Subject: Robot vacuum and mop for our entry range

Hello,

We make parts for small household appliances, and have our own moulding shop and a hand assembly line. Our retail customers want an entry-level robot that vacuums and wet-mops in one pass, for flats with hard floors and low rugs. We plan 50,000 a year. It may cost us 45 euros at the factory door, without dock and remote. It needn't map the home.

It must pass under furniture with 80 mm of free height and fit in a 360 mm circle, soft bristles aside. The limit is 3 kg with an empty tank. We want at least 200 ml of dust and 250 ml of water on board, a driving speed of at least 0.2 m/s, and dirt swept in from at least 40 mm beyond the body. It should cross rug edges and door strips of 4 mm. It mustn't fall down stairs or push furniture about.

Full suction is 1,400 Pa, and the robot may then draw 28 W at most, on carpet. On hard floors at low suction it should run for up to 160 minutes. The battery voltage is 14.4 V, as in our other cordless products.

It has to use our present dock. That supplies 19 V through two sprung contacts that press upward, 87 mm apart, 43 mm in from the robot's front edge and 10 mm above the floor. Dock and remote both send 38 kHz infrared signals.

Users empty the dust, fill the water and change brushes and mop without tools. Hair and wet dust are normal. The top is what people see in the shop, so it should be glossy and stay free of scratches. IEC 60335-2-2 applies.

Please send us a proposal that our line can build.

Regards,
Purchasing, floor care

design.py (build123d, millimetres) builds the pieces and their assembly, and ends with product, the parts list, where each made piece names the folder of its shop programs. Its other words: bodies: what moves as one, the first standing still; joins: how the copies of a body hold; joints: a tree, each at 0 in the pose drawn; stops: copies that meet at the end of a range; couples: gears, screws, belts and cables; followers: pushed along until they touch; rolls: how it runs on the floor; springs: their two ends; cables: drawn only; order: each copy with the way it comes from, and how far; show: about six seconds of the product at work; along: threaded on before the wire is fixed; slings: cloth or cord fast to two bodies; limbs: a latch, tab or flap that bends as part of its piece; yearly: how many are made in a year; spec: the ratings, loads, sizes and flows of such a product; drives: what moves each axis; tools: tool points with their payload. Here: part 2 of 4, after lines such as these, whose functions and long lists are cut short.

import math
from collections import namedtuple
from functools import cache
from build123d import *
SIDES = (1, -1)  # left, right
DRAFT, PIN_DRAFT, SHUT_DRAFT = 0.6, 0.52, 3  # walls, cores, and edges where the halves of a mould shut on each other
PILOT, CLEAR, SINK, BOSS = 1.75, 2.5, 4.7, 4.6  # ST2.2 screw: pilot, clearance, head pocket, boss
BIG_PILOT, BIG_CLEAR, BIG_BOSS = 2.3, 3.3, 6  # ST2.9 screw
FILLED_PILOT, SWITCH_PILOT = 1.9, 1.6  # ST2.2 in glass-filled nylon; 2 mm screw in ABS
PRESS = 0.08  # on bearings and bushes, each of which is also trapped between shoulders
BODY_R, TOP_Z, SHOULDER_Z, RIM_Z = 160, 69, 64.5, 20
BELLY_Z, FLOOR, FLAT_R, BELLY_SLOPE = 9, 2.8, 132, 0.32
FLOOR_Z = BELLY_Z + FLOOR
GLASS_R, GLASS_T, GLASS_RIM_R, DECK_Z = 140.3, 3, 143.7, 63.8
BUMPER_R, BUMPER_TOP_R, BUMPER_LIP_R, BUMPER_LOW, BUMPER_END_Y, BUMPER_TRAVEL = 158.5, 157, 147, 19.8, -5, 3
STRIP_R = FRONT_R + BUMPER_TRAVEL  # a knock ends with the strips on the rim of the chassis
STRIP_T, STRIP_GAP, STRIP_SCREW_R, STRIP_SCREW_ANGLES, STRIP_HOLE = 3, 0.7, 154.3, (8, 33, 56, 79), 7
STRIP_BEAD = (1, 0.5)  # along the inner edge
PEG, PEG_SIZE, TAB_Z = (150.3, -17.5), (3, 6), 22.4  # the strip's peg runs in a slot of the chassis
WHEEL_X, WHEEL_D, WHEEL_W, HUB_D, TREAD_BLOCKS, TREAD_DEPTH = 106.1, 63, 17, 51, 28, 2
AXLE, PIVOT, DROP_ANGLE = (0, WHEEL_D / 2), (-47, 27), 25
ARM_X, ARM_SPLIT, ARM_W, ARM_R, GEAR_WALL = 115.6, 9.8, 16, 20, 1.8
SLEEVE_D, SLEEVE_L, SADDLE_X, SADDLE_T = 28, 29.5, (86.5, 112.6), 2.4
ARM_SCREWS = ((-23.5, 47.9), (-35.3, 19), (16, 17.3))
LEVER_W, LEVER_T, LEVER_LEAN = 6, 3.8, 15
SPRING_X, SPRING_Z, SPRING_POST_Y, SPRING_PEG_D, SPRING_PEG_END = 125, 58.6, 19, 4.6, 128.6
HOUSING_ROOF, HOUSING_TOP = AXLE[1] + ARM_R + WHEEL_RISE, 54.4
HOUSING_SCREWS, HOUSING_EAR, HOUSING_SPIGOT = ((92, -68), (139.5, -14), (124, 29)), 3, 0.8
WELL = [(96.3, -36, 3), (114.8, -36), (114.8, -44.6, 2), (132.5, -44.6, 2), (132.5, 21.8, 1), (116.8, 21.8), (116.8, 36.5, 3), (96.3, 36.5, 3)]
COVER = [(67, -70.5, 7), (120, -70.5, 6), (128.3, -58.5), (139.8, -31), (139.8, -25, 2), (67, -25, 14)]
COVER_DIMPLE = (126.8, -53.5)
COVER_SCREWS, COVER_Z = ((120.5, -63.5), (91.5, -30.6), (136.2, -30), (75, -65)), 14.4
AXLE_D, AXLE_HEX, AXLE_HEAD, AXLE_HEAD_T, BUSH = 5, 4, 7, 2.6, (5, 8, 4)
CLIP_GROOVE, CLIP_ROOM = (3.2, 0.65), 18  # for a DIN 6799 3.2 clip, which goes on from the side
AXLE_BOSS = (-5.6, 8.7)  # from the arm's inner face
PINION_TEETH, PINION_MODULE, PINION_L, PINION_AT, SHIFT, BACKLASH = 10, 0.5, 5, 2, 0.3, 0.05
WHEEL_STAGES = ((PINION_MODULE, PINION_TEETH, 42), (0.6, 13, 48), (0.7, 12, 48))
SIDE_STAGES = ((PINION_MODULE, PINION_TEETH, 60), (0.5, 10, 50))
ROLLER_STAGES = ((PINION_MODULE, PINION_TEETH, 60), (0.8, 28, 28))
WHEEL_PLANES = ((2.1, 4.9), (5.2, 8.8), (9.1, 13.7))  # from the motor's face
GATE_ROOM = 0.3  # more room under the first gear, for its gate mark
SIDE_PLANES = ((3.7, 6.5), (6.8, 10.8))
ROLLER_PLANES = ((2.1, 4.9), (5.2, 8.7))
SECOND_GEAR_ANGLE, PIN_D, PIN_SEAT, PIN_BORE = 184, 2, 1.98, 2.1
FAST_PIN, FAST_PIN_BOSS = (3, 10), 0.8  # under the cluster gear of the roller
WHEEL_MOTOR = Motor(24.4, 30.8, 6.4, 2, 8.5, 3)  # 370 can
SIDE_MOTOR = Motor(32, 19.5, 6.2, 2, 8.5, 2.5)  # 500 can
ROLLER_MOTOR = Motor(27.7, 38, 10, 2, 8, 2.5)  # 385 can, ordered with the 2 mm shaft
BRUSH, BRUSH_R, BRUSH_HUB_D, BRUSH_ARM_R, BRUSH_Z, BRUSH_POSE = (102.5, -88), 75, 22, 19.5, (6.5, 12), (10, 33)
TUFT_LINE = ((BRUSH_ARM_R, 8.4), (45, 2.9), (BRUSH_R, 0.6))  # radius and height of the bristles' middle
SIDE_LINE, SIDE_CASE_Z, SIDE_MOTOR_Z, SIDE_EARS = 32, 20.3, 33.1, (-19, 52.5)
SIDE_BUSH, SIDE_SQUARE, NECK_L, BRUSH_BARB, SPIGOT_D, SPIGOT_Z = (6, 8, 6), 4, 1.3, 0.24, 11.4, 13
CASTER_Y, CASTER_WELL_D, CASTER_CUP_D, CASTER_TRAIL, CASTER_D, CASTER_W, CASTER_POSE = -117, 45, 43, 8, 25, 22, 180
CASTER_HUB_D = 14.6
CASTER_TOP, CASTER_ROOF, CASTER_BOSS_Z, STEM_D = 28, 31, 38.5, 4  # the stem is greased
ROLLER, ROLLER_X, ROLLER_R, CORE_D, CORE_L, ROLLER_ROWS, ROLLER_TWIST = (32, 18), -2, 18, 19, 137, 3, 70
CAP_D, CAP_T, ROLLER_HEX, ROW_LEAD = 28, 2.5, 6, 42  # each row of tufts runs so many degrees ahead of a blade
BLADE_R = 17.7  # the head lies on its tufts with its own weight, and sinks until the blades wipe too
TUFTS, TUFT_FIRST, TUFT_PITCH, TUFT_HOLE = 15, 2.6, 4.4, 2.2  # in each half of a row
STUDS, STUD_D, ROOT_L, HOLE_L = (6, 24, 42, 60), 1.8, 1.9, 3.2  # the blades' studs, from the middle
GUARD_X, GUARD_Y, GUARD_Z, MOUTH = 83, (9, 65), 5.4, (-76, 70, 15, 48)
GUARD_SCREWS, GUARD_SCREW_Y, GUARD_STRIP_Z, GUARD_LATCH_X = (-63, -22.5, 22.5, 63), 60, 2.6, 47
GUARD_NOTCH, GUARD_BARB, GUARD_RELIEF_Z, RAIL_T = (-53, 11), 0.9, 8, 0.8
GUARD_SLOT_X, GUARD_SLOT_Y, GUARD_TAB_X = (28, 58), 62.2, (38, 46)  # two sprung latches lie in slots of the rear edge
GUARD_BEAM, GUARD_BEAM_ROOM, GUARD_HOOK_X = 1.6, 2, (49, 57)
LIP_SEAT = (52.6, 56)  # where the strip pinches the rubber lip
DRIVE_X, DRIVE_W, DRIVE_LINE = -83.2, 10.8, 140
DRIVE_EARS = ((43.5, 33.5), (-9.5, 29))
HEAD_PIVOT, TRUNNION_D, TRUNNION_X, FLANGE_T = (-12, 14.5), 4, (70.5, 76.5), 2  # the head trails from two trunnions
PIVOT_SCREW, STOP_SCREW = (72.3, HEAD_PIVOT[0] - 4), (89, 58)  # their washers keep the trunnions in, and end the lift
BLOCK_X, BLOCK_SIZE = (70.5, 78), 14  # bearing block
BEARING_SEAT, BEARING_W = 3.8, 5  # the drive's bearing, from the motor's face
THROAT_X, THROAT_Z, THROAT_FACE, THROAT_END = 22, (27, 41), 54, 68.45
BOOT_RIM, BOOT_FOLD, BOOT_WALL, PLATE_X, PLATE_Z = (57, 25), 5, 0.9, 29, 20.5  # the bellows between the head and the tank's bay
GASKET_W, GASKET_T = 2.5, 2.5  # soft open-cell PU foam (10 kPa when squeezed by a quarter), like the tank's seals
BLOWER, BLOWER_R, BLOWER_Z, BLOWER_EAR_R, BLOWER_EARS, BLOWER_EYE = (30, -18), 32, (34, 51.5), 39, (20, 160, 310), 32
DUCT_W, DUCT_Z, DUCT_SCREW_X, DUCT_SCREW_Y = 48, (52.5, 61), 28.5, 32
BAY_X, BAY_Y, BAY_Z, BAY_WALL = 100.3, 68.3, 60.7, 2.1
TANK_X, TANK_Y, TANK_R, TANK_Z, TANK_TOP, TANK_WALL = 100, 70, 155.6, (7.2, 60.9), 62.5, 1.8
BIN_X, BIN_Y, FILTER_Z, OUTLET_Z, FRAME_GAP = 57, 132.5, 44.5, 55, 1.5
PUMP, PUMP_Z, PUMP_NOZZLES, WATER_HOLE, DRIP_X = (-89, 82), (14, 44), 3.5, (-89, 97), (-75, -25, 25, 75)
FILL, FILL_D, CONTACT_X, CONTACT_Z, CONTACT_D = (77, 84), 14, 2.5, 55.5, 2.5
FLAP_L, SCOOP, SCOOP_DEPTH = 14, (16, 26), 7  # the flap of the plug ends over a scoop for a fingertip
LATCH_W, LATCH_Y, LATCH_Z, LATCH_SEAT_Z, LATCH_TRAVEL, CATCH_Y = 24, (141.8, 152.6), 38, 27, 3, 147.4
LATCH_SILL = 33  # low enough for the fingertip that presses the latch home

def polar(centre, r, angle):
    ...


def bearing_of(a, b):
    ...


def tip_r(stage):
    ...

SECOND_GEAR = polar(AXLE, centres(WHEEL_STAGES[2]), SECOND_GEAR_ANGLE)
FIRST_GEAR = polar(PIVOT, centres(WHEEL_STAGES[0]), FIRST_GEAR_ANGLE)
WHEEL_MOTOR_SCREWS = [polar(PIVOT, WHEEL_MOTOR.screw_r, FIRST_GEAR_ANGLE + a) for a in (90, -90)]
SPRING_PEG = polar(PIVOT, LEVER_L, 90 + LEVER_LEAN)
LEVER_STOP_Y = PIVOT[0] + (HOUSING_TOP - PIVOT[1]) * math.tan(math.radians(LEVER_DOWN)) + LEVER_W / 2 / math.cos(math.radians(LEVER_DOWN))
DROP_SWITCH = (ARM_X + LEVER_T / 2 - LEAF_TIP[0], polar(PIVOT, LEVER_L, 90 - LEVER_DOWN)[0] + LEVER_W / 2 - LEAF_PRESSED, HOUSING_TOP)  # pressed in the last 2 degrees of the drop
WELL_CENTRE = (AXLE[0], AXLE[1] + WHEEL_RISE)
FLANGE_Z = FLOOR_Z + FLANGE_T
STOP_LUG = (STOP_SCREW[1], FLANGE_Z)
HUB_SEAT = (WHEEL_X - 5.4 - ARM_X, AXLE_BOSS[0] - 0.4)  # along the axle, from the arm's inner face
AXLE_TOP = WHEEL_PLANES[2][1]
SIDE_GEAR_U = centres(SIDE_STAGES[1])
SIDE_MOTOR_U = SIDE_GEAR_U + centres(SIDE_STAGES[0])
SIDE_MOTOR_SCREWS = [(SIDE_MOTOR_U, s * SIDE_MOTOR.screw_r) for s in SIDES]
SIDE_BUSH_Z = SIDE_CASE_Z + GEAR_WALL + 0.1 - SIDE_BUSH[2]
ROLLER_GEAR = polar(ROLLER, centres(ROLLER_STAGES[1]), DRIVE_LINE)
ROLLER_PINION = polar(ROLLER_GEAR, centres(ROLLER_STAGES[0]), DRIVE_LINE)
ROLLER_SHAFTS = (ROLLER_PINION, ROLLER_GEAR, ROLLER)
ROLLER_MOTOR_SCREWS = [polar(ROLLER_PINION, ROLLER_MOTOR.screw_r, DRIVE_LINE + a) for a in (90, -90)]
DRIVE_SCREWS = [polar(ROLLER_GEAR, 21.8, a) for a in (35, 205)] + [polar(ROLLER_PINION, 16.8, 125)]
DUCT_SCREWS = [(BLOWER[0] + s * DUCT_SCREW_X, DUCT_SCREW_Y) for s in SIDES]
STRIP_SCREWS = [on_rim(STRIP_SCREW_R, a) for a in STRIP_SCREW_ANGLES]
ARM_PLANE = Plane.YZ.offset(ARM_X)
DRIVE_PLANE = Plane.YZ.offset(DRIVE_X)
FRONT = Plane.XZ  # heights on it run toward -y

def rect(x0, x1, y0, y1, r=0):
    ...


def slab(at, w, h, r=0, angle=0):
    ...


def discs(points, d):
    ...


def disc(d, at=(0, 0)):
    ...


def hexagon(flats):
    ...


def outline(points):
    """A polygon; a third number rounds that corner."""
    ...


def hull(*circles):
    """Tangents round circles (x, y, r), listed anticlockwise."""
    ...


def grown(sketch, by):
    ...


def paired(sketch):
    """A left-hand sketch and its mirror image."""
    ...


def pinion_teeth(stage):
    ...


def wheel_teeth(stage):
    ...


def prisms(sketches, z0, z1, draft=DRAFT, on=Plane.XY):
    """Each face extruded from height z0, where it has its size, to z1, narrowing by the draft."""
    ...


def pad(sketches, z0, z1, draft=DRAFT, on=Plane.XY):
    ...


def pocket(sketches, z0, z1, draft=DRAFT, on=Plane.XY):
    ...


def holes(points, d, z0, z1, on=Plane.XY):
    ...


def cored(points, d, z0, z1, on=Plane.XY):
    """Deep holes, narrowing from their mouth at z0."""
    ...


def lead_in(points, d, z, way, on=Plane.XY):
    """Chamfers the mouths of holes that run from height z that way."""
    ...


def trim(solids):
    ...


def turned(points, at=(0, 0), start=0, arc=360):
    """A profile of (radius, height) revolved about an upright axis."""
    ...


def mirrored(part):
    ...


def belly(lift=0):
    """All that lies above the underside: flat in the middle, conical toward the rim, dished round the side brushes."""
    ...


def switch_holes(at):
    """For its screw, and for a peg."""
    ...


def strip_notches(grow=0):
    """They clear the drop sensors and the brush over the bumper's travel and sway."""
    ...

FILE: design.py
def make_left_strip():
    low = BUMPER_LOW - STRIP_T
    bead = (disc(2 * (STRIP_R + 0.3 + STRIP_BEAD[0])) + strip_notches(STRIP_BEAD[0])) & (disc(2 * BUMPER_R - 3.4) - disc(2 * STRIP_R + 0.6)) & rect(0, 170, -170, 0)
    with BuildPart() as strip:
        add(turned([(STRIP_R, BUMPER_LOW), (STRIP_R + 0.3, low), (BUMPER_R - 1.2, low, 0.6), (BUMPER_R - 0.5, BUMPER_LOW)], start=-90, arc=90))
        pad(bead, low, low - STRIP_BEAD[1], 0)
        pocket([rect(-5, STRIP_GAP / 2, -165, -140), outline([(140, -12.4), (170, 1.1), (170, 10), (140, 10)]), *strip_notches()], BUMPER_LOW, low - 1, -DRAFT)
        pad(slab(PEG, *PEG_SIZE, 1.2), BUMPER_LOW, TAB_Z - 0.1, 0)
        holes(STRIP_SCREWS, SINK, low - 1, low + 1.6)
        holes(STRIP_SCREWS, CLEAR, low, BUMPER_LOW)
    return strip.part


def make_right_strip():
    return mirrored(make_left_strip())


# Drive wheels


def arm_outline(inset=0):
    room = 0.8 + GEAR_WALL - inset
    circles = [(AXLE, ARM_R - inset), (FIRST_GEAR, tip_r(WHEEL_STAGES[0]) + room), (WHEEL_MOTOR_SCREWS[0], 2.3 + room), (PIVOT, 4.2 + room),
               (WHEEL_MOTOR_SCREWS[1], 2.3 + room), (SECOND_GEAR, tip_r(WHEEL_STAGES[1]) + room)]
    return hull(*[(*at, r) for at, r in circles])


def sleeve_r(x):
    return SLEEVE_D / 2 - (ARM_X - x) * math.tan(math.radians(DRAFT))

def make_left_arm():
    """The inner half of the swinging gearbox: the sleeve round the motor is its pivot."""
    on, pins = ARM_PLANE, [FIRST_GEAR, SECOND_GEAR]
    with BuildPart() as arm:
        pad(arm_outline(), 0, ARM_SPLIT, on=on)
        pad(hull((*polar(PIVOT, 10, 90 + LEVER_LEAN), LEVER_W / 2), (*SPRING_PEG, LEVER_W / 2)), 0, LEVER_T, on=on)
        pad(disc(SLEEVE_D, PIVOT), 0, GEAR_WALL, 0, on)
        pocket(arm_outline(GEAR_WALL), ARM_SPLIT, GEAR_WALL, on=on)
        pad(disc(SPRING_PEG_D + 0.2, SPRING_PEG), LEVER_T, SPRING_PEG_END - ARM_X, on=on)
        pad(disc(SLEEVE_D, PIVOT), 0, -SLEEVE_L, on=on)
        pocket(disc(WHEEL_MOTOR.d + 0.1, PIVOT), 0, -SLEEVE_L, -PIN_DRAFT, on)
        pad(discs(ARM_SCREWS, BOSS + 0.3), 0, ARM_SPLIT, on=on)
        pad(disc(BUSH[1] + 3.2, AXLE), 0, AXLE_BOSS[1], on=on)
        pad(disc(BUSH[1] + 3.2, AXLE), 0, AXLE_BOSS[0], on=on)
        holes([SPRING_PEG], FILLED_PILOT, SPRING_PEG_END - ARM_X, 5, on)
        pad(disc(4.6, FIRST_GEAR), 0, WHEEL_PLANES[0][0] + 1.3, 0, on)
        pad(disc(5, SECOND_GEAR), 0, WHEEL_PLANES[1][0] - 0.2, on=on)
        holes(pins, PIN_SEAT, 0.9, ARM_SPLIT, on)
        holes(ARM_SCREWS, FILLED_PILOT, ARM_SPLIT, GEAR_WALL, on)
        holes([AXLE], AXLE_D + 1, *AXLE_BOSS, on)
        holes([AXLE], BUSH[1] - PRESS, AXLE_BOSS[0], AXLE_BOSS[0] + BUSH[2] - 0.2, on)
        holes([AXLE], BUSH[1] - PRESS, AXLE_BOSS[1], AXLE_BOSS[1] - BUSH[2] + 0.2, on)
        holes([PIVOT], WHEEL_MOTOR.nose + 0.1, 0, GEAR_WALL, on)
        holes(WHEEL_MOTOR_SCREWS, WHEEL_MOTOR.screw + 0.3, 0, GEAR_WALL, on)
        for z, way in zip(AXLE_BOSS, SIDES):
            lead_in([AXLE], BUSH[1] - PRESS, z, way, on)
        lead_in([PIVOT], WHEEL_MOTOR.d + 0.5, -SLEEVE_L, 1, on)
    return arm.part


def make_right_arm():
    return mirrored(make_left_arm())


def make_left_arm_lid():
    on, inside = ARM_PLANE, ARM_W - GEAR_WALL
    with BuildPart() as lid:
        pad(arm_outline(0.1), ARM_SPLIT, ARM_W, on=on)
        chamfer(lid.faces().sort_by(Axis.X)[-1].edges(), 0.5)
        pocket(arm_outline(GEAR_WALL), ARM_SPLIT, inside, on=on)
        pad(discs(ARM_SCREWS, 7), ARM_SPLIT, ARM_W, on=on)
        pad(disc(5, FIRST_GEAR), inside, WHEEL_PLANES[1][1] + 0.4, on=on)
        pad(disc(5, SECOND_GEAR), inside, WHEEL_PLANES[2][1] + 0.3, 0, on)
        holes([FIRST_GEAR, SECOND_GEAR], PIN_D + 0.04, 5, 15.1, on)
        lead_in([FIRST_GEAR], PIN_D + 0.04, WHEEL_PLANES[1][1] + 0.4, 1, on)
        lead_in([SECOND_GEAR], PIN_D + 0.04, WHEEL_PLANES[2][1] + 0.3, 1, on)
        pocket(discs(ARM_SCREWS, SINK), ARM_W, ARM_SPLIT + 1.6, on=on)
        holes(ARM_SCREWS, CLEAR, ARM_SPLIT, ARM_W, on)
    return lid.part


def make_right_arm_lid():
    return mirrored(make_left_arm_lid())


def make_pinion():
    with BuildPart() as pinion:
        extrude(pinion_teeth(WHEEL_STAGES[0]), PINION_L, dir=(0, 0, 1))
        holes([(0, 0)], WHEEL_MOTOR.shaft, 0, PINION_L)
    return pinion.part


def cluster(big, small, wheel, end, bore=PIN_BORE):
    """A wheel with the next stage's pinion on it, bored for its pin; z runs from the motor's face."""
    with BuildPart() as gear:
        pad(wheel_teeth(big), *wheel, 0)
        pad(pinion_teeth(small), wheel[1], end, 0)
        holes([(0, 0)], bore, wheel[0], end)
    return gear.part


def make_first_gear():
    low, high = WHEEL_PLANES[0]
    with BuildPart() as gear:
        add(cluster(*WHEEL_STAGES[:2], (low + GATE_ROOM, high), WHEEL_PLANES[1][1] + 0.2))
        holes([(0, 0)], 5.4, low, low + 1.4)
    return gear.part


def make_second_gear():
    low = WHEEL_PLANES[1][0]
    with BuildPart() as gear:
        add(cluster(*WHEEL_STAGES[1:], WHEEL_PLANES[1], WHEEL_PLANES[2][1] + 0.1))
        pocket(disc(23) - disc(9), low, low + 1.6, 0)
    return gear.part


def make_axle_gear():
    low, high = WHEEL_PLANES[2]
    with BuildPart() as gear:
        pad(wheel_teeth(WHEEL_STAGES[2]), low, high, 0)
        pocket(disc(27) - disc(12.5), high, high - 2.4, 0)
        pocket(hexagon(AXLE_HEAD + 0.06), high, high - AXLE_HEAD_T, 0)
        holes([(0, 0)], AXLE_D + 0.05, low, high)
    return gear.part


def make_axle():
    tip, groove, (neck, wide) = HUB_SEAT[0] - 2.2, HUB_SEAT[0] - 0.1, CLIP_GROOVE
    with BuildPart() as axle:
        pad(hexagon(AXLE_HEAD), AXLE_TOP - AXLE_HEAD_T, AXLE_TOP, 0)
        pad(disc(AXLE_D - 0.04), HUB_SEAT[1], AXLE_TOP - AXLE_HEAD_T, 0)
        pad(hexagon(AXLE_HEX), groove, HUB_SEAT[1], 0)
        add(turned([(0, tip), (1.6, tip), (2, tip + 0.4), (2, groove - wide), (neck / 2, groove - wide), (neck / 2, groove), (0, groove)]))
    return axle.part


def tyre_keys():
    """Three from each side, ending in the middle: they drive the tyre and keep it from walking off."""
    return [key for k in range(6) for key in prisms(slab(polar((0, 0), HUB_D / 2, 60 * k), 2.4, 4, 0, 60 * k), 0, SIDES[k % 2] * WHEEL_W / 2)]


def make_wheel_hub():
    half, boss = WHEEL_W / 2, [z + ARM_X - WHEEL_X for z in HUB_SEAT]
    with BuildPart() as hub:
        for s in SIDES:
            pad(disc(HUB_D + 0.1), 0, s * half)
        add(tyre_keys())
        pocket(disc(HUB_D - 4.4), half, -half + 2.2)
        pad(disc(CLIP_ROOM + 4), -half + 2, boss[0] + 2)
        pad(disc(9), boss[0], boss[1])
        pad([slab(polar((0, 0), 14.5, a), 21, 1.5, 0, a) for a in range(0, 360, 60)], -half + 2, boss[1] - 0.6)
        pocket(disc(CLIP_ROOM), -half, boss[0])
        pocket(hexagon(AXLE_HEX + 0.02), -2.8, 0, 0)  # a straight land grips the axle
        for land, end in zip((-2.8, 0), boss):
            pocket(hexagon(AXLE_HEX + 0.02), land, end, -PIN_DRAFT)
    return hub.part


def make_tyre():
    half, r, step = WHEEL_W / 2, WHEEL_D / 2, 360 / TREAD_BLOCKS
    block = outline([(r - TREAD_DEPTH - 0.5, -2.5), (r + 0.5, -1.6), (r + 0.5, 1.6), (r - TREAD_DEPTH - 0.5, 2.5)]) & disc(WHEEL_D)
    with BuildPart() as tyre:
        pad(disc(WHEEL_D - 2 * TREAD_DEPTH), -half, half, 0)
        pad(disc(WHEEL_D - 1), -0.7, 0.7, 0)
        pad([Rot(0, 0, k * step) * block for k in range(TREAD_BLOCKS)], 0, half, 0)
        pad([Rot(0, 0, (k + 0.5) * step) * block for k in range(TREAD_BLOCKS)], 0, -half, 0)
        pocket(disc(HUB_D - 0.3), -half, half, 0)
        add(tyre_keys(), mode=Mode.SUBTRACT)
    return tyre.part


def arch(at, r, low):
    """A round top on flaring legs."""
    return hull((at[0], at[1], r), (at[0], low - 30, r + (at[1] - low + 30) * math.sin(math.radians(1)))) & rect(at[0] - 2 * r, at[0] + 2 * r, low, at[1] + 2 * r)


def wheel_housing_body(inset=0):
    base = PIVOT[1] - inset
    plan = [(SADDLE_X[0], -63.8, 2), (130, -63.8), (134.8, -59), (134.8, 24, 2), (112, 24), (112, -30.3), (SADDLE_X[0], -30.3, 2)]
    with BuildPart() as body:
        pad(arch(WELL_CENTRE, WHEEL_D / 2 + 4.6 - inset, base), 90, 125, 0, Plane.YZ)
        trim(prisms(rect(94.2 + inset, 119 - inset, -40, 40), base, DECK_Z - 0.3 - inset))
        pad(grown(outline(plan), -inset) if inset else outline(plan), base, HOUSING_TOP - inset)
    return body.part


def make_left_wheel_housing():
    base = PIVOT[1]
    with BuildPart() as housing:
        add(wheel_housing_body())
        pad([disc(9, at) for at in HOUSING_SCREWS] + [rect(88, 96, -68, -62), rect(133, HOUSING_SCREWS[1][0] + 4.5, -18.5, -9.5, 1.5), rect(120, 128, 22, 29)], base, base + HOUSING_EAR, 0)
        pocket(rect(SADDLE_X[0] + SADDLE_T, SADDLE_X[1], -61.6, -32.5), base, HOUSING_ROOF)
        pocket(rect(96.3, SADDLE_X[1], -36, -30.8), base, 46.5)
        pocket(outline([(ARM_X - 0.5, -61.6), (129, -61.6), (132.3, -58), (132.3, 22), (ARM_X - 0.5, 22)]), base, HOUSING_ROOF)
        add((prisms(arch(WELL_CENTRE, WHEEL_D / 2 + 2.5, base), 90, 125, 0, Plane.YZ)[0] & prisms(rect(96.3, 116.9, -40, 40), base, 70)[0]).solids(), mode=Mode.SUBTRACT)
        pocket(rect(96.9, 116.3, -19, 19), 58, 66, 0)
        for x, reach in zip(SADDLE_X, (0.5, 3)):
            holes([PIVOT], 2 * sleeve_r(x + SADDLE_T) + 0.3, x - 0.5, x + SADDLE_T + reach, Plane.YZ)
        front, (screw, peg) = SPRING_PEG[0] - LEVER_W / 2 - 0.5, switch_holes(DROP_SWITCH)
        pocket(rect(ARM_X - 0.3, ARM_X + LEVER_T + 0.4, front, LEVER_STOP_Y) + rect(ARM_X + 2, SPRING_PEG_END + 0.5, front, front + LEVER_W + 1), HOUSING_ROOF - 0.5, HOUSING_TOP + 1, 0)
        pad(disc(SPRING_PEG_D + 0.1, (SPRING_X, SPRING_POST_Y)), HOUSING_TOP, DECK_Z - 0.3)  # the top shell keeps the spring's hook on it
        cored([(SPRING_X, SPRING_POST_Y)], 1.8, DECK_Z, HOUSING_TOP + 2)
        pad(disc(BOSS - 0.2, screw), HOUSING_ROOF, HOUSING_TOP - 6.5)
        cored([screw], SWITCH_PILOT, HOUSING_TOP, HOUSING_TOP - 5.3)
        pad(disc(1.9, peg), HOUSING_TOP, HOUSING_TOP + 3, 0)
        holes(HOUSING_SCREWS, BIG_CLEAR, base, base + HOUSING_EAR)
        for at, play in zip(HOUSING_SCREWS, (0.2, 0.7, 0.4)):  # the ears sit over the chassis's bosses
            pocket(disc(BIG_BOSS + 0.1 + play, at), base + HOUSING_SPIGOT, base, -15)
    return housing.part


def make_right_wheel_housing():
    return mirrored(make_left_wheel_housing())


def make_left_cover():
    """Closes the belly under the wheel motor, and carries the lower halves of the pivot's bearings."""
    with BuildPart() as cover:
        pad(outline(COVER), COVER_Z, BELLY_Z - 1)
        add((belly(1.8) & prisms(grown(outline(COVER), -1.5), COVER_Z + 1, BELLY_Z)[0]).solids(), mode=Mode.SUBTRACT)
        pad(discs(COVER_SCREWS, 7), COVER_Z, BELLY_Z - 1, -DRAFT)
        pad([rect(x, x + SADDLE_T, -60.8, rear) for x, rear in zip(SADDLE_X, (-34, -36.5))], BELLY_Z, RIM_Z)
        pad(disc(5.6, COVER_DIMPLE), COVER_Z - 0.8, BELLY_Z, 0)
        trim(belly())
        rim = Pos(*COVER_DIMPLE, BELLY_Z + (math.hypot(*COVER_DIMPLE) - FLAT_R) * BELLY_SLOPE) * Rot(0, 0, bearing_of((0, 0), COVER_DIMPLE)) * Rot(0, -math.degrees(math.atan(BELLY_SLOPE)), 0)
        add(rim * turned([(0, -0.3), (3.1, -0.3), (2, 0.6), (0.8, 0.9), (0, 0.9)]), mode=Mode.SUBTRACT)
        for x in SADDLE_X:
            holes([PIVOT], 2 * sleeve_r(x + SADDLE_T) + 0.3, x - 0.5, x + SADDLE_T + 0.5, Plane.YZ)
        pocket(outline(WELL), BELLY_Z - 1, COVER_Z + 1, 0)
        pocket(discs(COVER_SCREWS, SINK + 0.1), BELLY_Z - 1, COVER_Z - 1.3)
        holes(COVER_SCREWS, CLEAR, BELLY_Z, COVER_Z)
    return cover.part


def make_right_cover():
    return mirrored(make_left_cover())


# Side brushes; x runs from the brush toward its motor


def side_outline(inset=0):
    room = 0.7 + GEAR_WALL - inset
    middle = (SIDE_GEAR_U, 0, tip_r(SIDE_STAGES[0]) + room)
    return hull((0, 0, tip_r(SIDE_STAGES[1]) + room), middle, (SIDE_MOTOR_U, 0, SIDE_MOTOR.screw_r + 2.3 + room), middle)


def side_ears():
    return hull((SIDE_EARS[0], 0, 3.5), (SIDE_EARS[1], 0, 3.5))


def make_side_case():
    top, floor = SIDE_MOTOR_Z - GEAR_WALL, SIDE_CASE_Z + GEAR_WALL
    with BuildPart() as case:
        pad(side_outline(), top, SIDE_CASE_Z)
        pad(side_ears(), top, top - GEAR_WALL, 0)
        pocket(side_outline(GEAR_WALL), top, floor)
        pad(disc(SPIGOT_D + 0.1), SIDE_CASE_Z, SPIGOT_Z)
        pad(disc(5, (SIDE_GEAR_U, 0)), SIDE_CASE_Z, SIDE_CASE_Z - 2.2, 0)
        cored([(0, 0)], SIDE_BUSH[1] + 0.01, floor, SIDE_BUSH_Z)
        cored([(0, 0)], SIDE_BUSH[0] + 0.6, SIDE_BUSH_Z, SPIGOT_Z)
        lead_in([(0, 0)], SIDE_BUSH[1], floor, -1)
        holes([(SIDE_GEAR_U, 0)], PIN_SEAT, floor, SIDE_CASE_Z - 1.2)
        holes([(u, 0) for u in SIDE_EARS], CLEAR, top - GEAR_WALL, top)
    return case.part


def make_side_lid():
    low = SIDE_MOTOR_Z - GEAR_WALL
    with BuildPart() as lid:
        pad(side_outline() + side_ears(), low, SIDE_MOTOR_Z, 0)
        pad(side_outline(GEAR_WALL + 0.1) - side_outline(GEAR_WALL + 1.1) - disc(30, (SIDE_MOTOR_U, 0)), low, low - 1.2, 0)
        pad(disc(5, (SIDE_GEAR_U, 0)), low, SIDE_MOTOR_Z - SIDE_PLANES[0][0] + 0.2, 0)
        pad(disc(3, (-2.8, 0)), low, SIDE_MOTOR_Z - SIDE_PLANES[1][0] + 0.2)  # takes the thrust when a brush is pushed on
        holes([(SIDE_GEAR_U, 0)], PIN_D + 0.04, low - 3, low + 0.3)
        lead_in([(SIDE_GEAR_U, 0)], PIN_D + 0.04, SIDE_MOTOR_Z - SIDE_PLANES[0][0] + 0.2, 1)
        holes([(SIDE_MOTOR_U, 0)], SIDE_MOTOR.nose + 0.1, low, SIDE_MOTOR_Z)
        holes(SIDE_MOTOR_SCREWS, SIDE_MOTOR.screw + 0.3, low, SIDE_MOTOR_Z)
        holes([(u, 0) for u in SIDE_EARS], CLEAR, low, SIDE_MOTOR_Z)
    return lid.part


def make_side_gear():
    low = SIDE_PLANES[0][0]
    with BuildPart() as gear:
        add(cluster(*SIDE_STAGES, SIDE_PLANES[0], SIDE_PLANES[1][1] + 0.1))
        pocket(disc(25) - disc(9), low, low + 1.2, 0)
    return gear.part


def brush_neck(z0, z1):
    """Two grooves in the square of the brush's shaft, for the fingers in the hub."""
    return prisms([rect(-SIDE_SQUARE, SIDE_SQUARE, s * (SIDE_SQUARE / 2 - 0.45), s * 40) for s in SIDES], z0, z1, 0)


def make_brush_gear():
    low, high = SIDE_PLANES[1]
    shoulder = SIDE_MOTOR_Z - BRUSH_Z[1]
    with BuildPart() as gear:
        pad(wheel_teeth(SIDE_STAGES[1]), low, high, 0)
        pocket(disc(20) - disc(8), low, low + 2, 0)
        pad(disc(SIDE_BUSH[0] - 0.04), high, shoulder, PIN_DRAFT)
        pad(slab((0, 0), SIDE_SQUARE, SIDE_SQUARE, 0.5), shoulder, shoulder + 3.5)
        chamfer(gear.faces().sort_by(Axis.Z)[-1].edges(), 0.4)
        add(brush_neck(shoulder, shoulder + NECK_L), mode=Mode.SUBTRACT)
        pocket(disc(2.8), low, shoulder - 1.5)
    return gear.part


def make_tuft():
    (r0, z0), (r1, z1), (r2, z2) = TUFT_LINE
    fan = [(13, -2.2), (r0 + 1, -2.2)]
    for k in range(7):
        y = -4.6 + k * 1.4
        fan += [(r2, y), (r2, y + 0.8)] + [(r0 + 8 + 5 * (k % 2), (y + 1.1) * 0.55)] * (k < 6)
    with BuildPart() as tuft:
        with BuildSketch(Plane.XZ):
            with BuildLine():
                Polyline((r0, z0 + 1.1), (13, z0 + 2), (13, z0), (r0, z0 - 1.1))
                ThreePointArc((r0, z0 - 1.1), (r1, z1 - 1), (r2, z2 - 0.6))
                Line((r2, z2 - 0.6), (r2, z2 + 0.8))
                ThreePointArc((r2, z2 + 0.8), (r1, z1 + 1), (r0, z0 + 1.1))
            make_face()
        extrude(amount=6, both=True)
        trim(prisms(outline([*fan, (r0 + 1, 2.2), (13, 2.2)]), -1, 15, 0))
    return tuft.part


def make_brush_hub():
    low, high = BRUSH_Z
    r = BRUSH_HUB_D / 2
    arm = prisms(outline([(5, -6.2), (BRUSH_ARM_R, -3.7), (BRUSH_ARM_R, 3.7), (5, 6.2)]), high, low - 1, 2)[0] & prisms(outline([(4, high), (4, low + 2.8), (11, low + 1.8), (21, low - 0.6), (21, high - 1.6), (r, high)]), -8, 8, 0, FRONT)[0]
    with BuildPart() as hub:
        add(turned([(0, high), (r, high), (r - 0.1, high - 2, 1), (6, low, 12), (0, low)], start=60))
        add([Rot(0, 0, a) * arm.solid() for a in (0, 120, 240)])
        add([Rot(0, 0, a) * make_tuft() for a in (0, 120, 240)], mode=Mode.SUBTRACT)
        # Two solid flats take the drive, and two fingers snap into the shaft's grooves
        flat, floor = SIDE_SQUARE / 2 + 0.02, high - 4.1
        pocket(rect(-flat, flat, -flat - 2.1, flat + 2.1), high, floor)
        face = SIDE_SQUARE / 2 - 0.04
        finger = outline([(face, floor), (face + 1, floor), (face + 0.9, high), (face, high), (face - BRUSH_BARB, high - 0.4), (face - BRUSH_BARB, high - NECK_L + 0.3), (face, high - NECK_L + 0.05)])
        pad(paired(finger), -1, 1, 0, Plane.YZ)
        pocket(disc(17.2) - disc(11.4), high, high - 2.2, 0)
    return hub.part


def make_felt_washer():
    with BuildPart() as washer:
        pad(disc(SPIGOT_D - 0.4) - disc(SIDE_BUSH[0]), 0, SPIGOT_Z - BRUSH_Z[1], 0)
    return washer.part


# Caster; x is the way it trails


def make_caster_cup():
    r, half, axle = CASTER_CUP_D / 2, CASTER_W / 2 + 0.6, (CASTER_TRAIL, CASTER_D / 2)
    nose = lambda t: turned([(0, 0), (11.75 - 1.6 * t, 0), (50 - 1.6 * t, 30.6), (0, 30.6)], (12, 0))  # a ramp that reaches up to the bumper's edge
    dome = lambda t: (turned([(0, CASTER_TOP + t), (r - t, CASTER_TOP + t), (r - 0.3 - t, 6.6 + t, 8 - t), (0, 6.6 + t)]) & nose(t)).solid()
    fork = lambda t: (prisms(arch(axle, CASTER_D / 2 + 1 + t, 0), -20, 20, 0, FRONT)[0] & prisms(rect(-20, 30, -half - t, half + t), 0, 40)[0]).solid()
    cheeks = slab((CASTER_TRAIL, 0), 17, 34, 8)
    with BuildPart() as cup:
        add(dome(0))
        kept = [fork(1.8), *prisms(grown(cheeks, 1.8), 0, CASTER_D / 2 - 1.7), *prisms(slab((CASTER_TRAIL, 0), 6.8, 50), 0, CASTER_D / 2 + 3.3), *prisms(rect(CASTER_TRAIL + 2, 30, -half - 1.8, half + 1.8), 0, 40)]
        add(dome(1.8).cut(*kept).solids(), mode=Mode.SUBTRACT)
        pad(disc(10.4), CASTER_TOP - 9, CASTER_ROOF - 0.8)
        pad(disc(STEM_D + 2.6), CASTER_ROOF - 0.8, CASTER_ROOF - 0.1, 0)  # a small thrust face swivels lightly
        add(fork(0), mode=Mode.SUBTRACT)
        pocket(rect(CASTER_TRAIL + 4, 30, -half, half), 0, CASTER_ROOF)
        pocket(cheeks, 0, CASTER_D / 2 - 3.5)
        add([s for y in (-6, 0, 6) for s in (prisms(rect(-25, -5, y - 0.5, y + 0.5), 0, 16, 0)[0] - Pos(0, 0, 0.5) * dome(0)).solids()], mode=Mode.SUBTRACT)
        holes([axle], 3, -16.2, 16.2, FRONT)
        pocket(slab((CASTER_TRAIL, 0), 2.6, 32.4), 0, CASTER_D / 2, 0)  # the pin snaps in through this throat
        pocket(disc(7.6), 15, CASTER_TOP - 2)
        holes([(0, 0)], STEM_D - 0.06, 15, CASTER_ROOF)
    return cup.part


def make_caster_hub():
    r, half = CASTER_HUB_D / 2, CASTER_W / 2
    side = [(r + 0.4, 1), (r + 0.1, 2), (r, half), (1.7, half)]  # a ridge keeps the tyre in the middle
    with BuildPart() as hub:
        add(turned([(r + 0.42, 0), *side, (1.6, 0), *[(u, -z) for u, z in side[::-1]]]))
        for s in SIDES:
            pocket(disc(CASTER_HUB_D - 3.6) - disc(6.4), s * half, s * 2.5)
    return hub.part


def make_caster_tyre():
    r, half, bore = CASTER_D / 2, CASTER_W / 2 - 0.2, CASTER_HUB_D / 2 - 0.2
    with BuildPart() as tyre:
        with BuildSketch(Plane.XZ):
            with BuildLine():
                ThreePointArc((r - 2.3, -half), (r, 0), (r - 2.3, half))
                Polyline((r - 2.3, half), (bore, half), (bore, -half), (r - 2.3, -half))
            make_face()
        revolve(axis=Axis.Z)
    return tyre.part


def make_caster_stem():
    r, groove, (neck, wide) = STEM_D / 2 - 0.01, CASTER_BOSS_Z + 0.2, CLIP_GROOVE
    with BuildPart() as stem:
        add(turned([(0, CASTER_TOP - 3.2), (3.5, CASTER_TOP - 3.2), (3.5, CASTER_TOP - 2), (r, CASTER_TOP - 2), (r, groove), (neck / 2, groove), (neck / 2, groove + wide), (r, groove + wide), (r, groove + 1.7), (r - 0.4, groove + 2.1), (0, groove + 2.1)]))
    return stem.part


# Main roller; z runs along it


def on_chevron(along, lead=0):
    """Places on the core's skin, with z outward, on each of the rows that run so far ahead of the blades."""
    turn = lambda z: (z / (CORE_L / 2 - 2) - 0.5) * ROLLER_TWIST - lead
    return [Pos(0, 0, s * z) * Rot(0, 0, k * 360 / ROLLER_ROWS + turn(z)) * Pos(CORE_D / 2, 0) * Rot(0, 90, 0) for k in range(ROLLER_ROWS) for z in along for s in SIDES]


def tuft_places():
    return on_chevron([TUFT_FIRST + k * TUFT_PITCH for k in range(TUFTS)], ROW_LEAD)


def core_holes():
    return [(place, TUFT_HOLE) for place in tuft_places()] + [(place, STUD_D) for place in on_chevron(STUDS)]


def make_roller_core(drilled=True):
    half = CORE_L / 2
    with BuildPart() as core:
        Cylinder(CORE_D / 2, CORE_L)
        for s in SIDES:
            pocket(disc(CORE_D - 4), s * half, s * 1, PIN_DRAFT)
        if drilled:
            add([place * Pos(0, 0, -HOLE_L) * Solid.make_cylinder(d / 2, HOLE_L + 1) for place, d in core_holes()], mode=Mode.SUBTRACT)
    return core.part


def make_roller_cap():
    with BuildPart() as cap:
        pad(disc(CAP_D), 0, CAP_T, 0)
        pad(disc(CORE_D - 4.08), 0, -6, PIN_DRAFT)
        pad(disc(7), -6, -12)
        pocket(hexagon(ROLLER_HEX + 0.3), CAP_T, -2.5)
        holes([(0, 0)], 2.96, 0, -10.5)
    return cap.part


def chevron(section, half=CORE_L / 2 - 2, twist=ROLLER_TWIST, start=-ROLLER_TWIST / 2):
    """A section wound both ways from the roller's middle."""
    return [Solid.extrude_linear_with_rotation(Rot(0, 0, start) * section.face(), (0, 0, 0), (0, 0, s * half), s * twist) for s in SIDES]


def make_roller_blade():
    r, tip = CORE_D / 2, BLADE_R
    with BuildPart() as blade:
        add(chevron(outline([(r - 1, -1.1), (r + 0.6, -1.1), (r + 1.6, -0.6), (tip, -0.45), (tip, 0.45), (r + 1.6, 0.6), (r + 0.6, 1.1), (r - 1, 1.1)]) - disc(CORE_D)))
        add([place * Pos(0, 0, -ROOT_L) * Solid.make_cylinder(STUD_D / 2, ROOT_L + 0.4) for place in on_chevron(STUDS)[:2 * len(STUDS)]])
    return blade.part


def make_roller_tuft():
    root, spread = TUFT_HOLE / 2 + 0.03, TUFT_PITCH / 2 - 0.1
    tip = math.sqrt(ROLLER_R**2 - spread**2) - CORE_D / 2
    with BuildPart() as tuft:
        add(turned([(0, -ROOT_L), (root, -ROOT_L), (root, 0.3), (spread, tip), (0, tip)]))
    return tuft.part


def make_bearing_block():
    length = BLOCK_X[1] - BLOCK_X[0]
    with BuildPart() as block:
        pad(slab((0, 0), BLOCK_SIZE, BLOCK_SIZE, 2), 0, length)
        holes([(0, 0)], 10 - PRESS, 0, 5.5)  # seat of a 623 bearing
        holes([(0, 0)], 7, 0, 6.3)
        lead_in([(0, 0)], 10 - PRESS, 0, 1)
    return block.part


def port(grow_x=0, grow_z=0):
    return rect(-THROAT_X - grow_x, THROAT_X + grow_x, THROAT_Z[0] - grow_z, THROAT_Z[1] + grow_z, 2 + max(grow_x, 0) / 2)


def throat():
    return prisms(port(), -THROAT_FACE, -ROLLER[0] - 4, DRAFT, FRONT)[0]


def roller_hood(grow=0):
    """The room round the roller, and the slot of its bearing block."""
    base = FLOOR_Z - (grow < 2)
    with BuildPart() as hood:
        pad(arch(ROLLER, ROLLER_R + 1.5 + grow, base), -90, 90, 0, Plane.YZ)
        trim(prisms(rect(DRIVE_X + 2.2 - grow, 74 + grow, 0, 60), base, 50))
        pad(slab((77.5, ROLLER[0]), 10.4 + 2 * grow, BLOCK_SIZE + 0.4 + 2 * grow), base, ROLLER[1] + BLOCK_SIZE / 2 + grow)
    return hood.part


def make_roller_housing():
    wall, face_x, face_z = 2, BOOT_RIM[0] / 2 + 0.5, (sum(THROAT_Z) + BOOT_RIM[1]) / 2
    with BuildPart() as housing:
        add(roller_hood(wall))
        pad(rect(DRIVE_X + 0.2, 85, GUARD_Y[0] - 3.5, GUARD_Y[1] + 0.3), FLOOR_Z, FLANGE_Z, 0)
        pad(rect(-THROAT_X - 2.5, THROAT_X + 2.5, ROLLER[0] + 1.5, THROAT_FACE - 1), FLOOR_Z, THROAT_Z[1] + 2)
        pad(rect(-face_x, face_x, THROAT_FACE - 2.2, THROAT_FACE + 0.4), FLOOR_Z, face_z)
        pad(disc(3.8, (0, THROAT_FACE - 2.1)), THROAT_Z[1] + 1, face_z)  # for the gate
        pocket(rect(-face_x - 1, face_x + 1, THROAT_FACE, 60), PLATE_Z, face_z, 0)
        # Wall and lugs for the gearbox, arms with the trunnions, and the lugs that end the lift
        pad(rect(DRIVE_X + 0.2, DRIVE_X + 2.4, DRIVE_EARS[1][0] - 2, GUARD_Y[0] + 3), FLOOR_Z, DRIVE_EARS[1][1] - 3)
        for y, z in DRIVE_EARS:
            pad(rect(DRIVE_X, DRIVE_X + 6.5, y - 2.3, y + 2.3), FLOOR_Z, z + 2.6)
        pad(paired(rect(TRUNNION_X[1], TRUNNION_X[1] + 3, HEAD_PIVOT[0] - 3, GUARD_Y[0] + 3)), FLOOR_Z, HEAD_PIVOT[1] + 5)
        pad(rect(72, TRUNNION_X[1] + 3, GUARD_Y[0] + 0.5, GUARD_Y[0] + 3), FLOOR_Z, HEAD_PIVOT[1] + 5)
        for s in SIDES:
            pad(disc(TRUNNION_D, HEAD_PIVOT), s * TRUNNION_X[0], s * (TRUNNION_X[1] + 1), 0, Plane.YZ)
        pad(paired(rect(80, STOP_SCREW[0] - 2.7, STOP_LUG[0] - 6, STOP_LUG[0])), FLOOR_Z, FLANGE_Z, 0)
        add([roller_hood(), throat()], mode=Mode.SUBTRACT)
        pocket(arch(ROLLER, 10, FLOOR_Z - 1), -1, 3, 0, DRIVE_PLANE)
        # Windows for the guard's hooks and latches
        pocket(paired(rect(GUARD_LATCH_X - 7, GUARD_LATCH_X + 7, GUARD_Y[0] - 0.2, GUARD_Y[0] + 2.3)), FLOOR_Z, THROAT_Z[0], -DRAFT)
        pocket(paired(rect(GUARD_HOOK_X[0] - 1, GUARD_HOOK_X[1] + 1, GUARD_SLOT_Y - GUARD_BEAM - GUARD_BEAM_ROOM, GUARD_SLOT_Y + 0.2)), FLOOR_Z, FLANGE_Z, 0)
        holes(DRIVE_EARS, PILOT, -1, 5.5, DRIVE_PLANE)
    return housing.part

def boot_room(grow=0):
    """The inside of the bellows, which has one fold, inward."""
    ends, (wide, high) = (THROAT_FACE + BOOT_WALL, BAY_Y - BAY_WALL - BOOT_WALL), (BOOT_RIM[0] / 2 - 1.5 - THROAT_X, (BOOT_RIM[1] - THROAT_Z[1] + THROAT_Z[0]) / 2 - 1.5)
    rings = [FRONT.offset(-y) * port(wide - fold + grow, high - fold + grow).wire() for y, fold in zip((ends[0], sum(ends) / 2, ends[1]), (0, BOOT_FOLD, 0))]
    return Solid.make_loft(rings, ruled=True)


def boot_mouth():
    return port(BOOT_RIM[0] / 2 - 1.5 - THROAT_X, (BOOT_RIM[1] - THROAT_Z[1] + THROAT_Z[0]) / 2 - 1.5)


def make_throat_boot():
    rim = slab((0, sum(THROAT_Z) / 2), *BOOT_RIM, 5) - boot_mouth()
    with BuildPart() as boot:
        add(boot_room(1.4 * BOOT_WALL))
        add(boot_room(), mode=Mode.SUBTRACT)
        for y, way in ((THROAT_FACE, 1), (BAY_Y - BAY_WALL, -1)):
            pad(rim, -y, -y - way * BOOT_WALL, 0, FRONT)
    return boot.part


def make_throat_plate():
    top = DUCT_Z[0] - 0.1
    with BuildPart() as plate:
        pad(rect(-PLATE_X, PLATE_X, PLATE_Z, top) - port(), BAY_WALL - BAY_Y, -THROAT_END, 0, FRONT)
        pad(paired(rect(PLATE_X - 2, PLATE_X + 2.5, PLATE_Z, top)), -BAY_Y, -BAY_Y - 1.2, 0, FRONT)  # bear on the wall of the bay
    return plate.part


def drive_outline(inset=0):
    room = 0.7 + GEAR_WALL - inset
    return hull((*ROLLER_GEAR, tip_r(ROLLER_STAGES[0]) + room), (*ROLLER_PINION, ROLLER_MOTOR.screw_r + 2.6 + room)) + disc(2 * (ROLLER_STAGES[1][0] * (ROLLER_STAGES[1][2] / 2 + 1) + room), ROLLER)


def drive_lugs(points):
    near = lambda at: min(ROLLER_SHAFTS, key=lambda shaft: math.dist(at, shaft))
    return [hull((*at, 3.7), (*near(at), 3.7)) for at in points]


def make_drive_case():
    on, rim = DRIVE_PLANE, GEAR_WALL - DRIVE_W
    with BuildPart() as case:
        pad(drive_outline(), 0, rim, on=on)
        pad(drive_lugs([*DRIVE_SCREWS, *DRIVE_EARS]), 0, -GEAR_WALL, on=on)
        pocket(drive_outline(GEAR_WALL), rim, -GEAR_WALL, on=on)
        pad(discs(DRIVE_SCREWS, BOSS + 0.2), 0, rim + 2.2, on=on)
        pad(disc(6.4, ROLLER_GEAR), 0, -GEAR_WALL - FAST_PIN_BOSS, 0, on)
        pad(disc(19.6, ROLLER), 0, 5, on=on)
        cored([ROLLER], 16, -GEAR_WALL, BEARING_SEAT, on)  # seat of a 688 bearing, which the output gear and the lid keep on its shoulder
        holes([ROLLER], 13, BEARING_SEAT, 5, on)
        pocket(disc(14, ROLLER_GEAR) - disc(8, ROLLER_GEAR), -GEAR_WALL, 0.4 - GEAR_WALL, 0, on)  # clears the gear's gate
        holes([ROLLER_GEAR], FAST_PIN[0] - 0.04, 0, -5, on)
        lead_in([ROLLER], 16, -GEAR_WALL, 1, on)
        holes([ROLLER_PINION], ROLLER_MOTOR.nose + 0.1, 0, -GEAR_WALL, on)
        holes(ROLLER_MOTOR_SCREWS, ROLLER_MOTOR.screw + 0.3, 0, -GEAR_WALL, on)
        cored(DRIVE_SCREWS, PILOT, rim + 2.2, -1, on)
        holes(DRIVE_EARS, CLEAR, 0, -GEAR_WALL, on)
    return case.part


def make_drive_lid():
    on, rim = DRIVE_PLANE, GEAR_WALL - DRIVE_W
    with BuildPart() as lid:
        pad(drive_outline(0.1) + drive_lugs(DRIVE_SCREWS), rim, -DRIVE_W, 0, on)
        pad(discs(DRIVE_SCREWS, 7.2), rim, rim + 2.2, 0, on)
        pad(disc(7, ROLLER), rim, rim + 1.6, 0, on)
        pad(disc(6, ROLLER_GEAR), rim, rim + 0.15, 0, on)
        holes([ROLLER_GEAR], FAST_PIN[0] + 0.04, 0, -FAST_PIN[1] - 0.05, on)
        lead_in([ROLLER_GEAR], FAST_PIN[0] - 0.2, rim + 0.15, -1, on)
        holes([ROLLER], 4.15, 0, rim - 0.7, on)
        holes([ROLLER], 2.5, 0, rim - 1.05, on)  # clears the gate mark on the gear's stub
        holes(DRIVE_SCREWS, SINK, -DRIVE_W, rim + 0.4, on)
        holes(DRIVE_SCREWS, CLEAR, -DRIVE_W, 0, on)
    return lid.part


def make_drive_gear():
    low, high = ROLLER_PLANES[0][0], ROLLER_PLANES[1][1]
    with BuildPart() as gear:
        add(cluster(*ROLLER_STAGES, ROLLER_PLANES[0], high, FAST_PIN[0] + 0.1))
        holes([(0, 0)], 7.2, low, GEAR_WALL + FAST_PIN_BOSS + 0.15)
        pocket(disc(17.5) - disc(8), high, ROLLER_PLANES[0][1] - 0.6)
    return gear.part


def make_roller_gear():
    low, high = ROLLER_PLANES[1]
    with BuildPart() as gear:
        pad(wheel_teeth(ROLLER_STAGES[1]), low, high, 0)
        holes([(0, 0)], 17, high, high - 1.5)
        pad(disc(4), high - 1.5, high + 0.8, 0)
        pad(disc(9.6), low, BEARING_W - BEARING_SEAT)
        pad(disc(8 + PRESS), BEARING_W - BEARING_SEAT, -BEARING_SEAT, 0)
        pad(hexagon(ROLLER_HEX + 0.1), -BEARING_SEAT, DRIVE_X - (ROLLER_X - CORE_L / 2 + 1.2))
        pocket(disc(3.4), DRIVE_X - (ROLLER_X - CORE_L / 2 + 1.2), low, 1)
    return gear.part


def guard_body(inset=0):
    front, rear = GUARD_Y
    with BuildPart() as body:
        pad(outline([(front - 1, 9 + inset), (front + 9, GUARD_Z + inset), (rear + 1, GUARD_Z + inset), (rear + 1, 14), (front - 1, 14)]), -90, 90, 0, Plane.YZ)
        trim(prisms(rect(inset - GUARD_X, GUARD_X - inset, front + inset, rear - inset, 1), FLOOR_Z, 0))
    return body.part


def guard_relief():
    return prisms(slab((-GUARD_X, ROLLER[0]), 6, 17), GUARD_RELIEF_Z, FLOOR_Z + 1, -SHUT_DRAFT)[0]


def guard_slots():
    return prisms(paired(rect(*GUARD_SLOT_X, GUARD_SLOT_Y - GUARD_BEAM - GUARD_BEAM_ROOM - 1, GUARD_Y[1] + 1)), GUARD_Z, FLOOR_Z, -SHUT_DRAFT)


def guard_hooks():
    """The ends, the back and the way of the left hook in front and of the left latch."""
    return ((GUARD_LATCH_X - 6, GUARD_LATCH_X + 6), GUARD_Y[0], -1), (GUARD_HOOK_X, GUARD_SLOT_Y, 1)


def make_guard():
    screws = [(x, GUARD_SCREW_Y) for x in GUARD_SCREWS]
    with BuildPart() as guard:
        add(guard_body())
        add(guard_body(1.6), mode=Mode.SUBTRACT)
        rail = outline([(GUARD_Y[0] + 1, GUARD_Z + 3.1), (MOUTH[2] + 3, GUARD_Z - RAIL_T), (LIP_SEAT[0] - 0.2, GUARD_Z - RAIL_T), (LIP_SEAT[0] - 0.2, GUARD_Z + 0.5), (MOUTH[2] + 3, GUARD_Z + 0.5)])
        for edge, s in zip(MOUTH, (-1, 1)):
            pad(rail, edge + s * 1.5, s * (GUARD_X - 0.3), 0, Plane.YZ)
        pocket(rect(*MOUTH, 1), GUARD_Z - 1, FLOOR_Z, 0)
        pad(discs(screws, BOSS + 0.2), GUARD_Z + 1, FLOOR_Z)
        cored(screws, PILOT, GUARD_Z, FLOOR_Z)
        # Rest and stop for the bearing block, and room for the drive's bearing
        pad([slab((x, ROLLER[0]), 1.8, 10) for x in (BLOCK_X[0] + 2, BLOCK_X[1] - 2)], GUARD_Z + 1, ROLLER[1] - BLOCK_SIZE / 2 - 0.1)
        pad(slab((BLOCK_X[1] + 1.3, ROLLER[0]), 2.2, 10), GUARD_Z + 1, ROLLER[1] + 2)
        add(guard_relief(), mode=Mode.SUBTRACT)
        # Each latch is a beam along the rear edge: a finger pushes its tab forward, the guard swings down and comes off its front hooks
        (root, end), beam_y = GUARD_SLOT_X, GUARD_SLOT_Y - GUARD_BEAM
        pad(paired(rect(root - 1.9, end + 1.9, beam_y - GUARD_BEAM_ROOM, GUARD_Y[1] - 1)), GUARD_Z + 1, FLOOR_Z)
        add(guard_slots(), mode=Mode.SUBTRACT)
        pad(paired(rect(root - 1, GUARD_HOOK_X[1], beam_y, GUARD_SLOT_Y)), FLOOR_Z, GUARD_Z)
        for z in (GUARD_STRIP_Z + 0.4, FLOOR_Z):
            pad(paired(rect(*GUARD_TAB_X, GUARD_SLOT_Y + 1, GUARD_Y[1] - 0.3)), GUARD_Z, z)
        pad(paired(slab((sum(GUARD_TAB_X) / 2, GUARD_SLOT_Y + 0.6), 2.4, 2.4)), GUARD_Z, FLOOR_Z)
        for (x0, x1), y, way in guard_hooks():
            barb = outline([(y - way * 1.3, FLOOR_Z), (y, FLOOR_Z), (y, FLANGE_Z + 0.1), (y + way * GUARD_BARB, FLANGE_Z + 0.1), (y + way * (GUARD_BARB - 0.05), FLANGE_Z + 0.5), (y - way * 0.3, FLANGE_Z + 2.3), (y - way * 1.15, FLANGE_Z + 2.3)])
            for s in SIDES:
                pad(barb, s * x0, s * x1, 0, Plane.YZ)
    return guard.part


def beam_reliefs():
    return prisms(paired(rect(*GUARD_SLOT_X, GUARD_SLOT_Y - GUARD_BEAM - GUARD_BEAM_ROOM, GUARD_SLOT_Y + 1)), GUARD_Z, GUARD_Z - 0.3, 0)


def make_guard_strip():
    screws = [(x, GUARD_SCREW_Y) for x in GUARD_SCREWS]
    plan = rect(-GUARD_X + 1, GUARD_X - 1, LIP_SEAT[0], GUARD_Y[1] - 0.3, 1)
    with BuildPart() as strip:
        pad(plan, GUARD_Z, GUARD_Z - 1, 0)
        pad(plan, GUARD_Z - 1, GUARD_STRIP_Z, 15)
        pocket(rect(MOUTH[0] - 0.3, MOUTH[1] + 0.3, LIP_SEAT[0] - 1, LIP_SEAT[1] + 0.2), GUARD_Z, GUARD_Z - 0.85, 0)
        pocket(rect(MOUTH[0] - 0.3, MOUTH[1] + 0.3, LIP_SEAT[1] - 1.25, LIP_SEAT[1] + 0.2), GUARD_Z, GUARD_Z - 1.75, 0)
        pocket(paired(rect(*GUARD_SLOT_X, GUARD_SLOT_Y, GUARD_Y[1] + 2, 1)), GUARD_STRIP_Z, GUARD_Z, 0)
        add(beam_reliefs(), mode=Mode.SUBTRACT)
        holes(screws, SINK + 0.6, GUARD_STRIP_Z, GUARD_STRIP_Z + 1.8)
        holes(screws, CLEAR, GUARD_STRIP_Z, GUARD_Z)
    return strip.part


def make_guard_lip():
    with BuildPart() as lip:
        pad(outline([(LIP_SEAT[1], GUARD_Z), (51.5, GUARD_Z), (47, 0.9), (47.6, 0.3), (51.9, GUARD_Z - 1), (LIP_SEAT[1] - 1.2, GUARD_Z - 1), (LIP_SEAT[1] - 1.2, GUARD_Z - 1.7), (LIP_SEAT[1], GUARD_Z - 1.7)]), *MOUTH[:2], 0, Plane.YZ)
    return lip.part


# Air duct


def duct_plan(inset=0):
    x, y = BLOWER
    r = DUCT_W / 2 - inset
    return hull((x, y, r), (x, BAY_Y + 40, r)) & rect(-20, 80, -60, BAY_Y - 0.1 + 3 * inset)


def make_duct():
    low, high = DUCT_Z
    with BuildPart() as duct:
        pad(duct_plan(), low, high)
        pad(hull((*DUCT_SCREWS[0], 3.6), (*DUCT_SCREWS[1], 3.6)), low, low + 1.6, 0)
        pocket(duct_plan(1.7), high, low + 1.6)
        holes([BLOWER], BLOWER_EYE, low, high)
        holes(DUCT_SCREWS, CLEAR, low, high)
    return duct.part


def make_duct_lid():
    with BuildPart() as lid:
        pad(duct_plan() & rect(-20, 80, -60, BAY_Y - 0.15), DUCT_Z[1], TANK_TOP, 0)
        pad((duct_plan(1.85) - duct_plan(2.95)) & rect(-20, 80, -60, BAY_Y - 3), DUCT_Z[1], DUCT_Z[1] - 1, 0)
    return lid.part


def gasket(w, h):
    with BuildPart() as frame:
        pad(slab((0, 0), w + 2 * GASKET_W, h + 2 * GASKET_W, 2) - slab((0, 0), w, h, 1), 0, GASKET_T, 0)
    return frame.part


def make_inlet_gasket():
    return gasket(2 * THROAT_X, THROAT_Z[1] - THROAT_Z[0])


def make_outlet_gasket():
    return gasket(DUCT_W - 4, 5.4)


def make_blower_gasket():
    with BuildPart() as ring:
        pad(disc(BLOWER_EYE + 12) - disc(BLOWER_EYE + 1), 0, 1.5, 0)
    return ring.part


def make_battery_foam():
    with BuildPart() as foam:
        pad(slab((0, 0), 60, 40, 3), 0, 2, 0)
    return foam.part




def tank_plan(inset=0, x=TANK_X):
    with BuildSketch() as plan:
        add(disc(2 * (TANK_R - inset)) & rect(inset - x, x - inset, TANK_Y + inset, 170))
        fillet(plan.vertices(), 3.5 - inset)
    return plan.sketch


def bin_room(grow=0):
    return rect(-BIN_X - grow, BIN_X + grow, TANK_Y + TANK_WALL - grow, BIN_Y + grow, max(4.5 + grow, 1))


def latch_room(grow=0):
    return rect(-LATCH_W / 2 - 0.45 - grow, LATCH_W / 2 + 0.45 + grow, LATCH_Y[0] - 0.45 - grow, LATCH_Y[1] + 0.45 + grow, 0.5 + grow)


def pump_ports():
    return [(PUMP[0], PUMP[1] + s * PUMP_NOZZLES) for s in SIDES]  # inlet, outlet


def tank_windows(reach=3):
    """The outlet, the seat of the contacts and the window of the latch, each from its sill to the rim, reaching so far out of the wall."""
    out = lambda sill: reach - (TANK_Z[1] - sill) * math.tan(math.radians(DRAFT))
    front = [(rect(x - w / 2, x + w / 2, TANK_Y - out(sill), TANK_Y + 3), sill) for x, w, sill in ((BLOWER[0], DUCT_W - 4, OUTLET_Z), (PUMP[0], 10.1, CONTACT_Z - 2.5))]
    rear = (slab((0, TANK_R), 19, 8) & disc(2 * (TANK_R + out(LATCH_SILL))), LATCH_SILL)
    return [prisms(plan, sill, TANK_Z[1], -SHUT_DRAFT)[0] for plan, sill in (*front, rear)]


def make_tank():
    low, high = TANK_Z
    floor, partition = low + TANK_WALL, 1.4
    pump_room = rect(TANK_WALL - TANK_X, PUMP[0] + 8.5, TANK_Y + TANK_WALL, PUMP[1] + 9.5, 1.7)
    water = tank_plan(TANK_WALL) - rect(-BIN_X - partition, BIN_X + partition, 60, BIN_Y + partition, 5.9) - rect(-110, PUMP[0] + 8.5 + partition, 60, PUMP[1] + 9.5 + partition, 3) - (latch_room(partition) + Pos(0, 6) * latch_room(partition))
    with BuildPart() as tank:
        pad(tank_plan(), high, low)
        pocket([water, bin_room(), pump_room], high, floor)
        pocket(latch_room(), high, LATCH_SEAT_Z)
        pocket(latch_room(-0.3), low, LATCH_SEAT_Z - TANK_WALL)
        pad(disc(4.4, (0, CATCH_Y)), LATCH_SEAT_Z, LATCH_Z - 3 - LATCH_TRAVEL)
        pad([slab((s * (BIN_X - 1.5), y), 5, 1.6) for s in SIDES for y in (TANK_Y + 12, BIN_Y - 10)], floor, FILTER_Z)  # the filter frame stands on these
        pad(hull((*pump_ports()[0], 4), (*pump_ports()[1], 4)), floor, floor + 4)
        holes(pump_ports(), 4.8, floor + 4, floor)
        holes([*pump_ports(), WATER_HOLE], 2.5, low, floor + 4)
        pocket(rect(-THROAT_X, THROAT_X, *THROAT_Z, 2), -TANK_Y + 1, -TANK_Y - 4, 0, FRONT)
        add(tank_windows(), mode=Mode.SUBTRACT)
    return tank.part


def lid_plan(grow=0):
    return rect(-BIN_X - grow, BIN_X + grow, TANK_Y - 10, BIN_Y + grow, 3) & rect(-70, 70, TANK_Y - 5 * (grow > 0), 150)


def make_tank_cover():
    low = TANK_Z[1]
    with BuildPart() as cover:
        pad(tank_plan(0, TANK_X + 2.4) - lid_plan(0.2), low, TANK_TOP, 0)
        pad(paired((tank_plan(TANK_WALL + 0.1) - tank_plan(TANK_WALL + 1.2)) & rect(20, TANK_X, PUMP[1] + 13, 170)), low, low - 1.2, 0)  # locates it for welding
        seat = hull((*FILL, FILL_D / 2 + 2.4), (FILL[0], FILL[1] + FLAP_L, 6.4))
        scoop = slab((FILL[0], FILL[1] + FILL_D / 2 + 4.4 + SCOOP[1] / 2), *SCOOP, 6)
        pad(grown(seat, 1.5), low, low - 1.2, 0)
        pad(disc(FILL_D + 3.2, FILL), low - 1.2, low - 3, 0)
        pad(grown(scoop, 1.5), low, TANK_TOP - SCOOP_DEPTH - 1.5)
        pocket(seat, TANK_TOP, TANK_TOP - 1.3, 0)
        pocket(scoop, TANK_TOP, TANK_TOP - SCOOP_DEPTH)
        holes([FILL], FILL_D, low - 3, TANK_TOP)
        pocket(rect(-8.4, 8.4, CATCH_Y - 4.02, CATCH_Y + 0.5), low, TANK_TOP, 0)  # the gaskets keep the tooth against this slot and the catch
        pad(slab((PUMP[0], TANK_Y + 0.9), 9.8, 1.6), low, CONTACT_Z + 2.5, 0)
        pad(disc(3.2, (PUMP[0], PUMP[1] + 4)), low, PUMP_Z[1] + 0.3)  # keeps the pump in its tubes
    return cover.part


def outlet_gap():
    return slab((BLOWER[0], TANK_Y), DUCT_W - 4, 14)
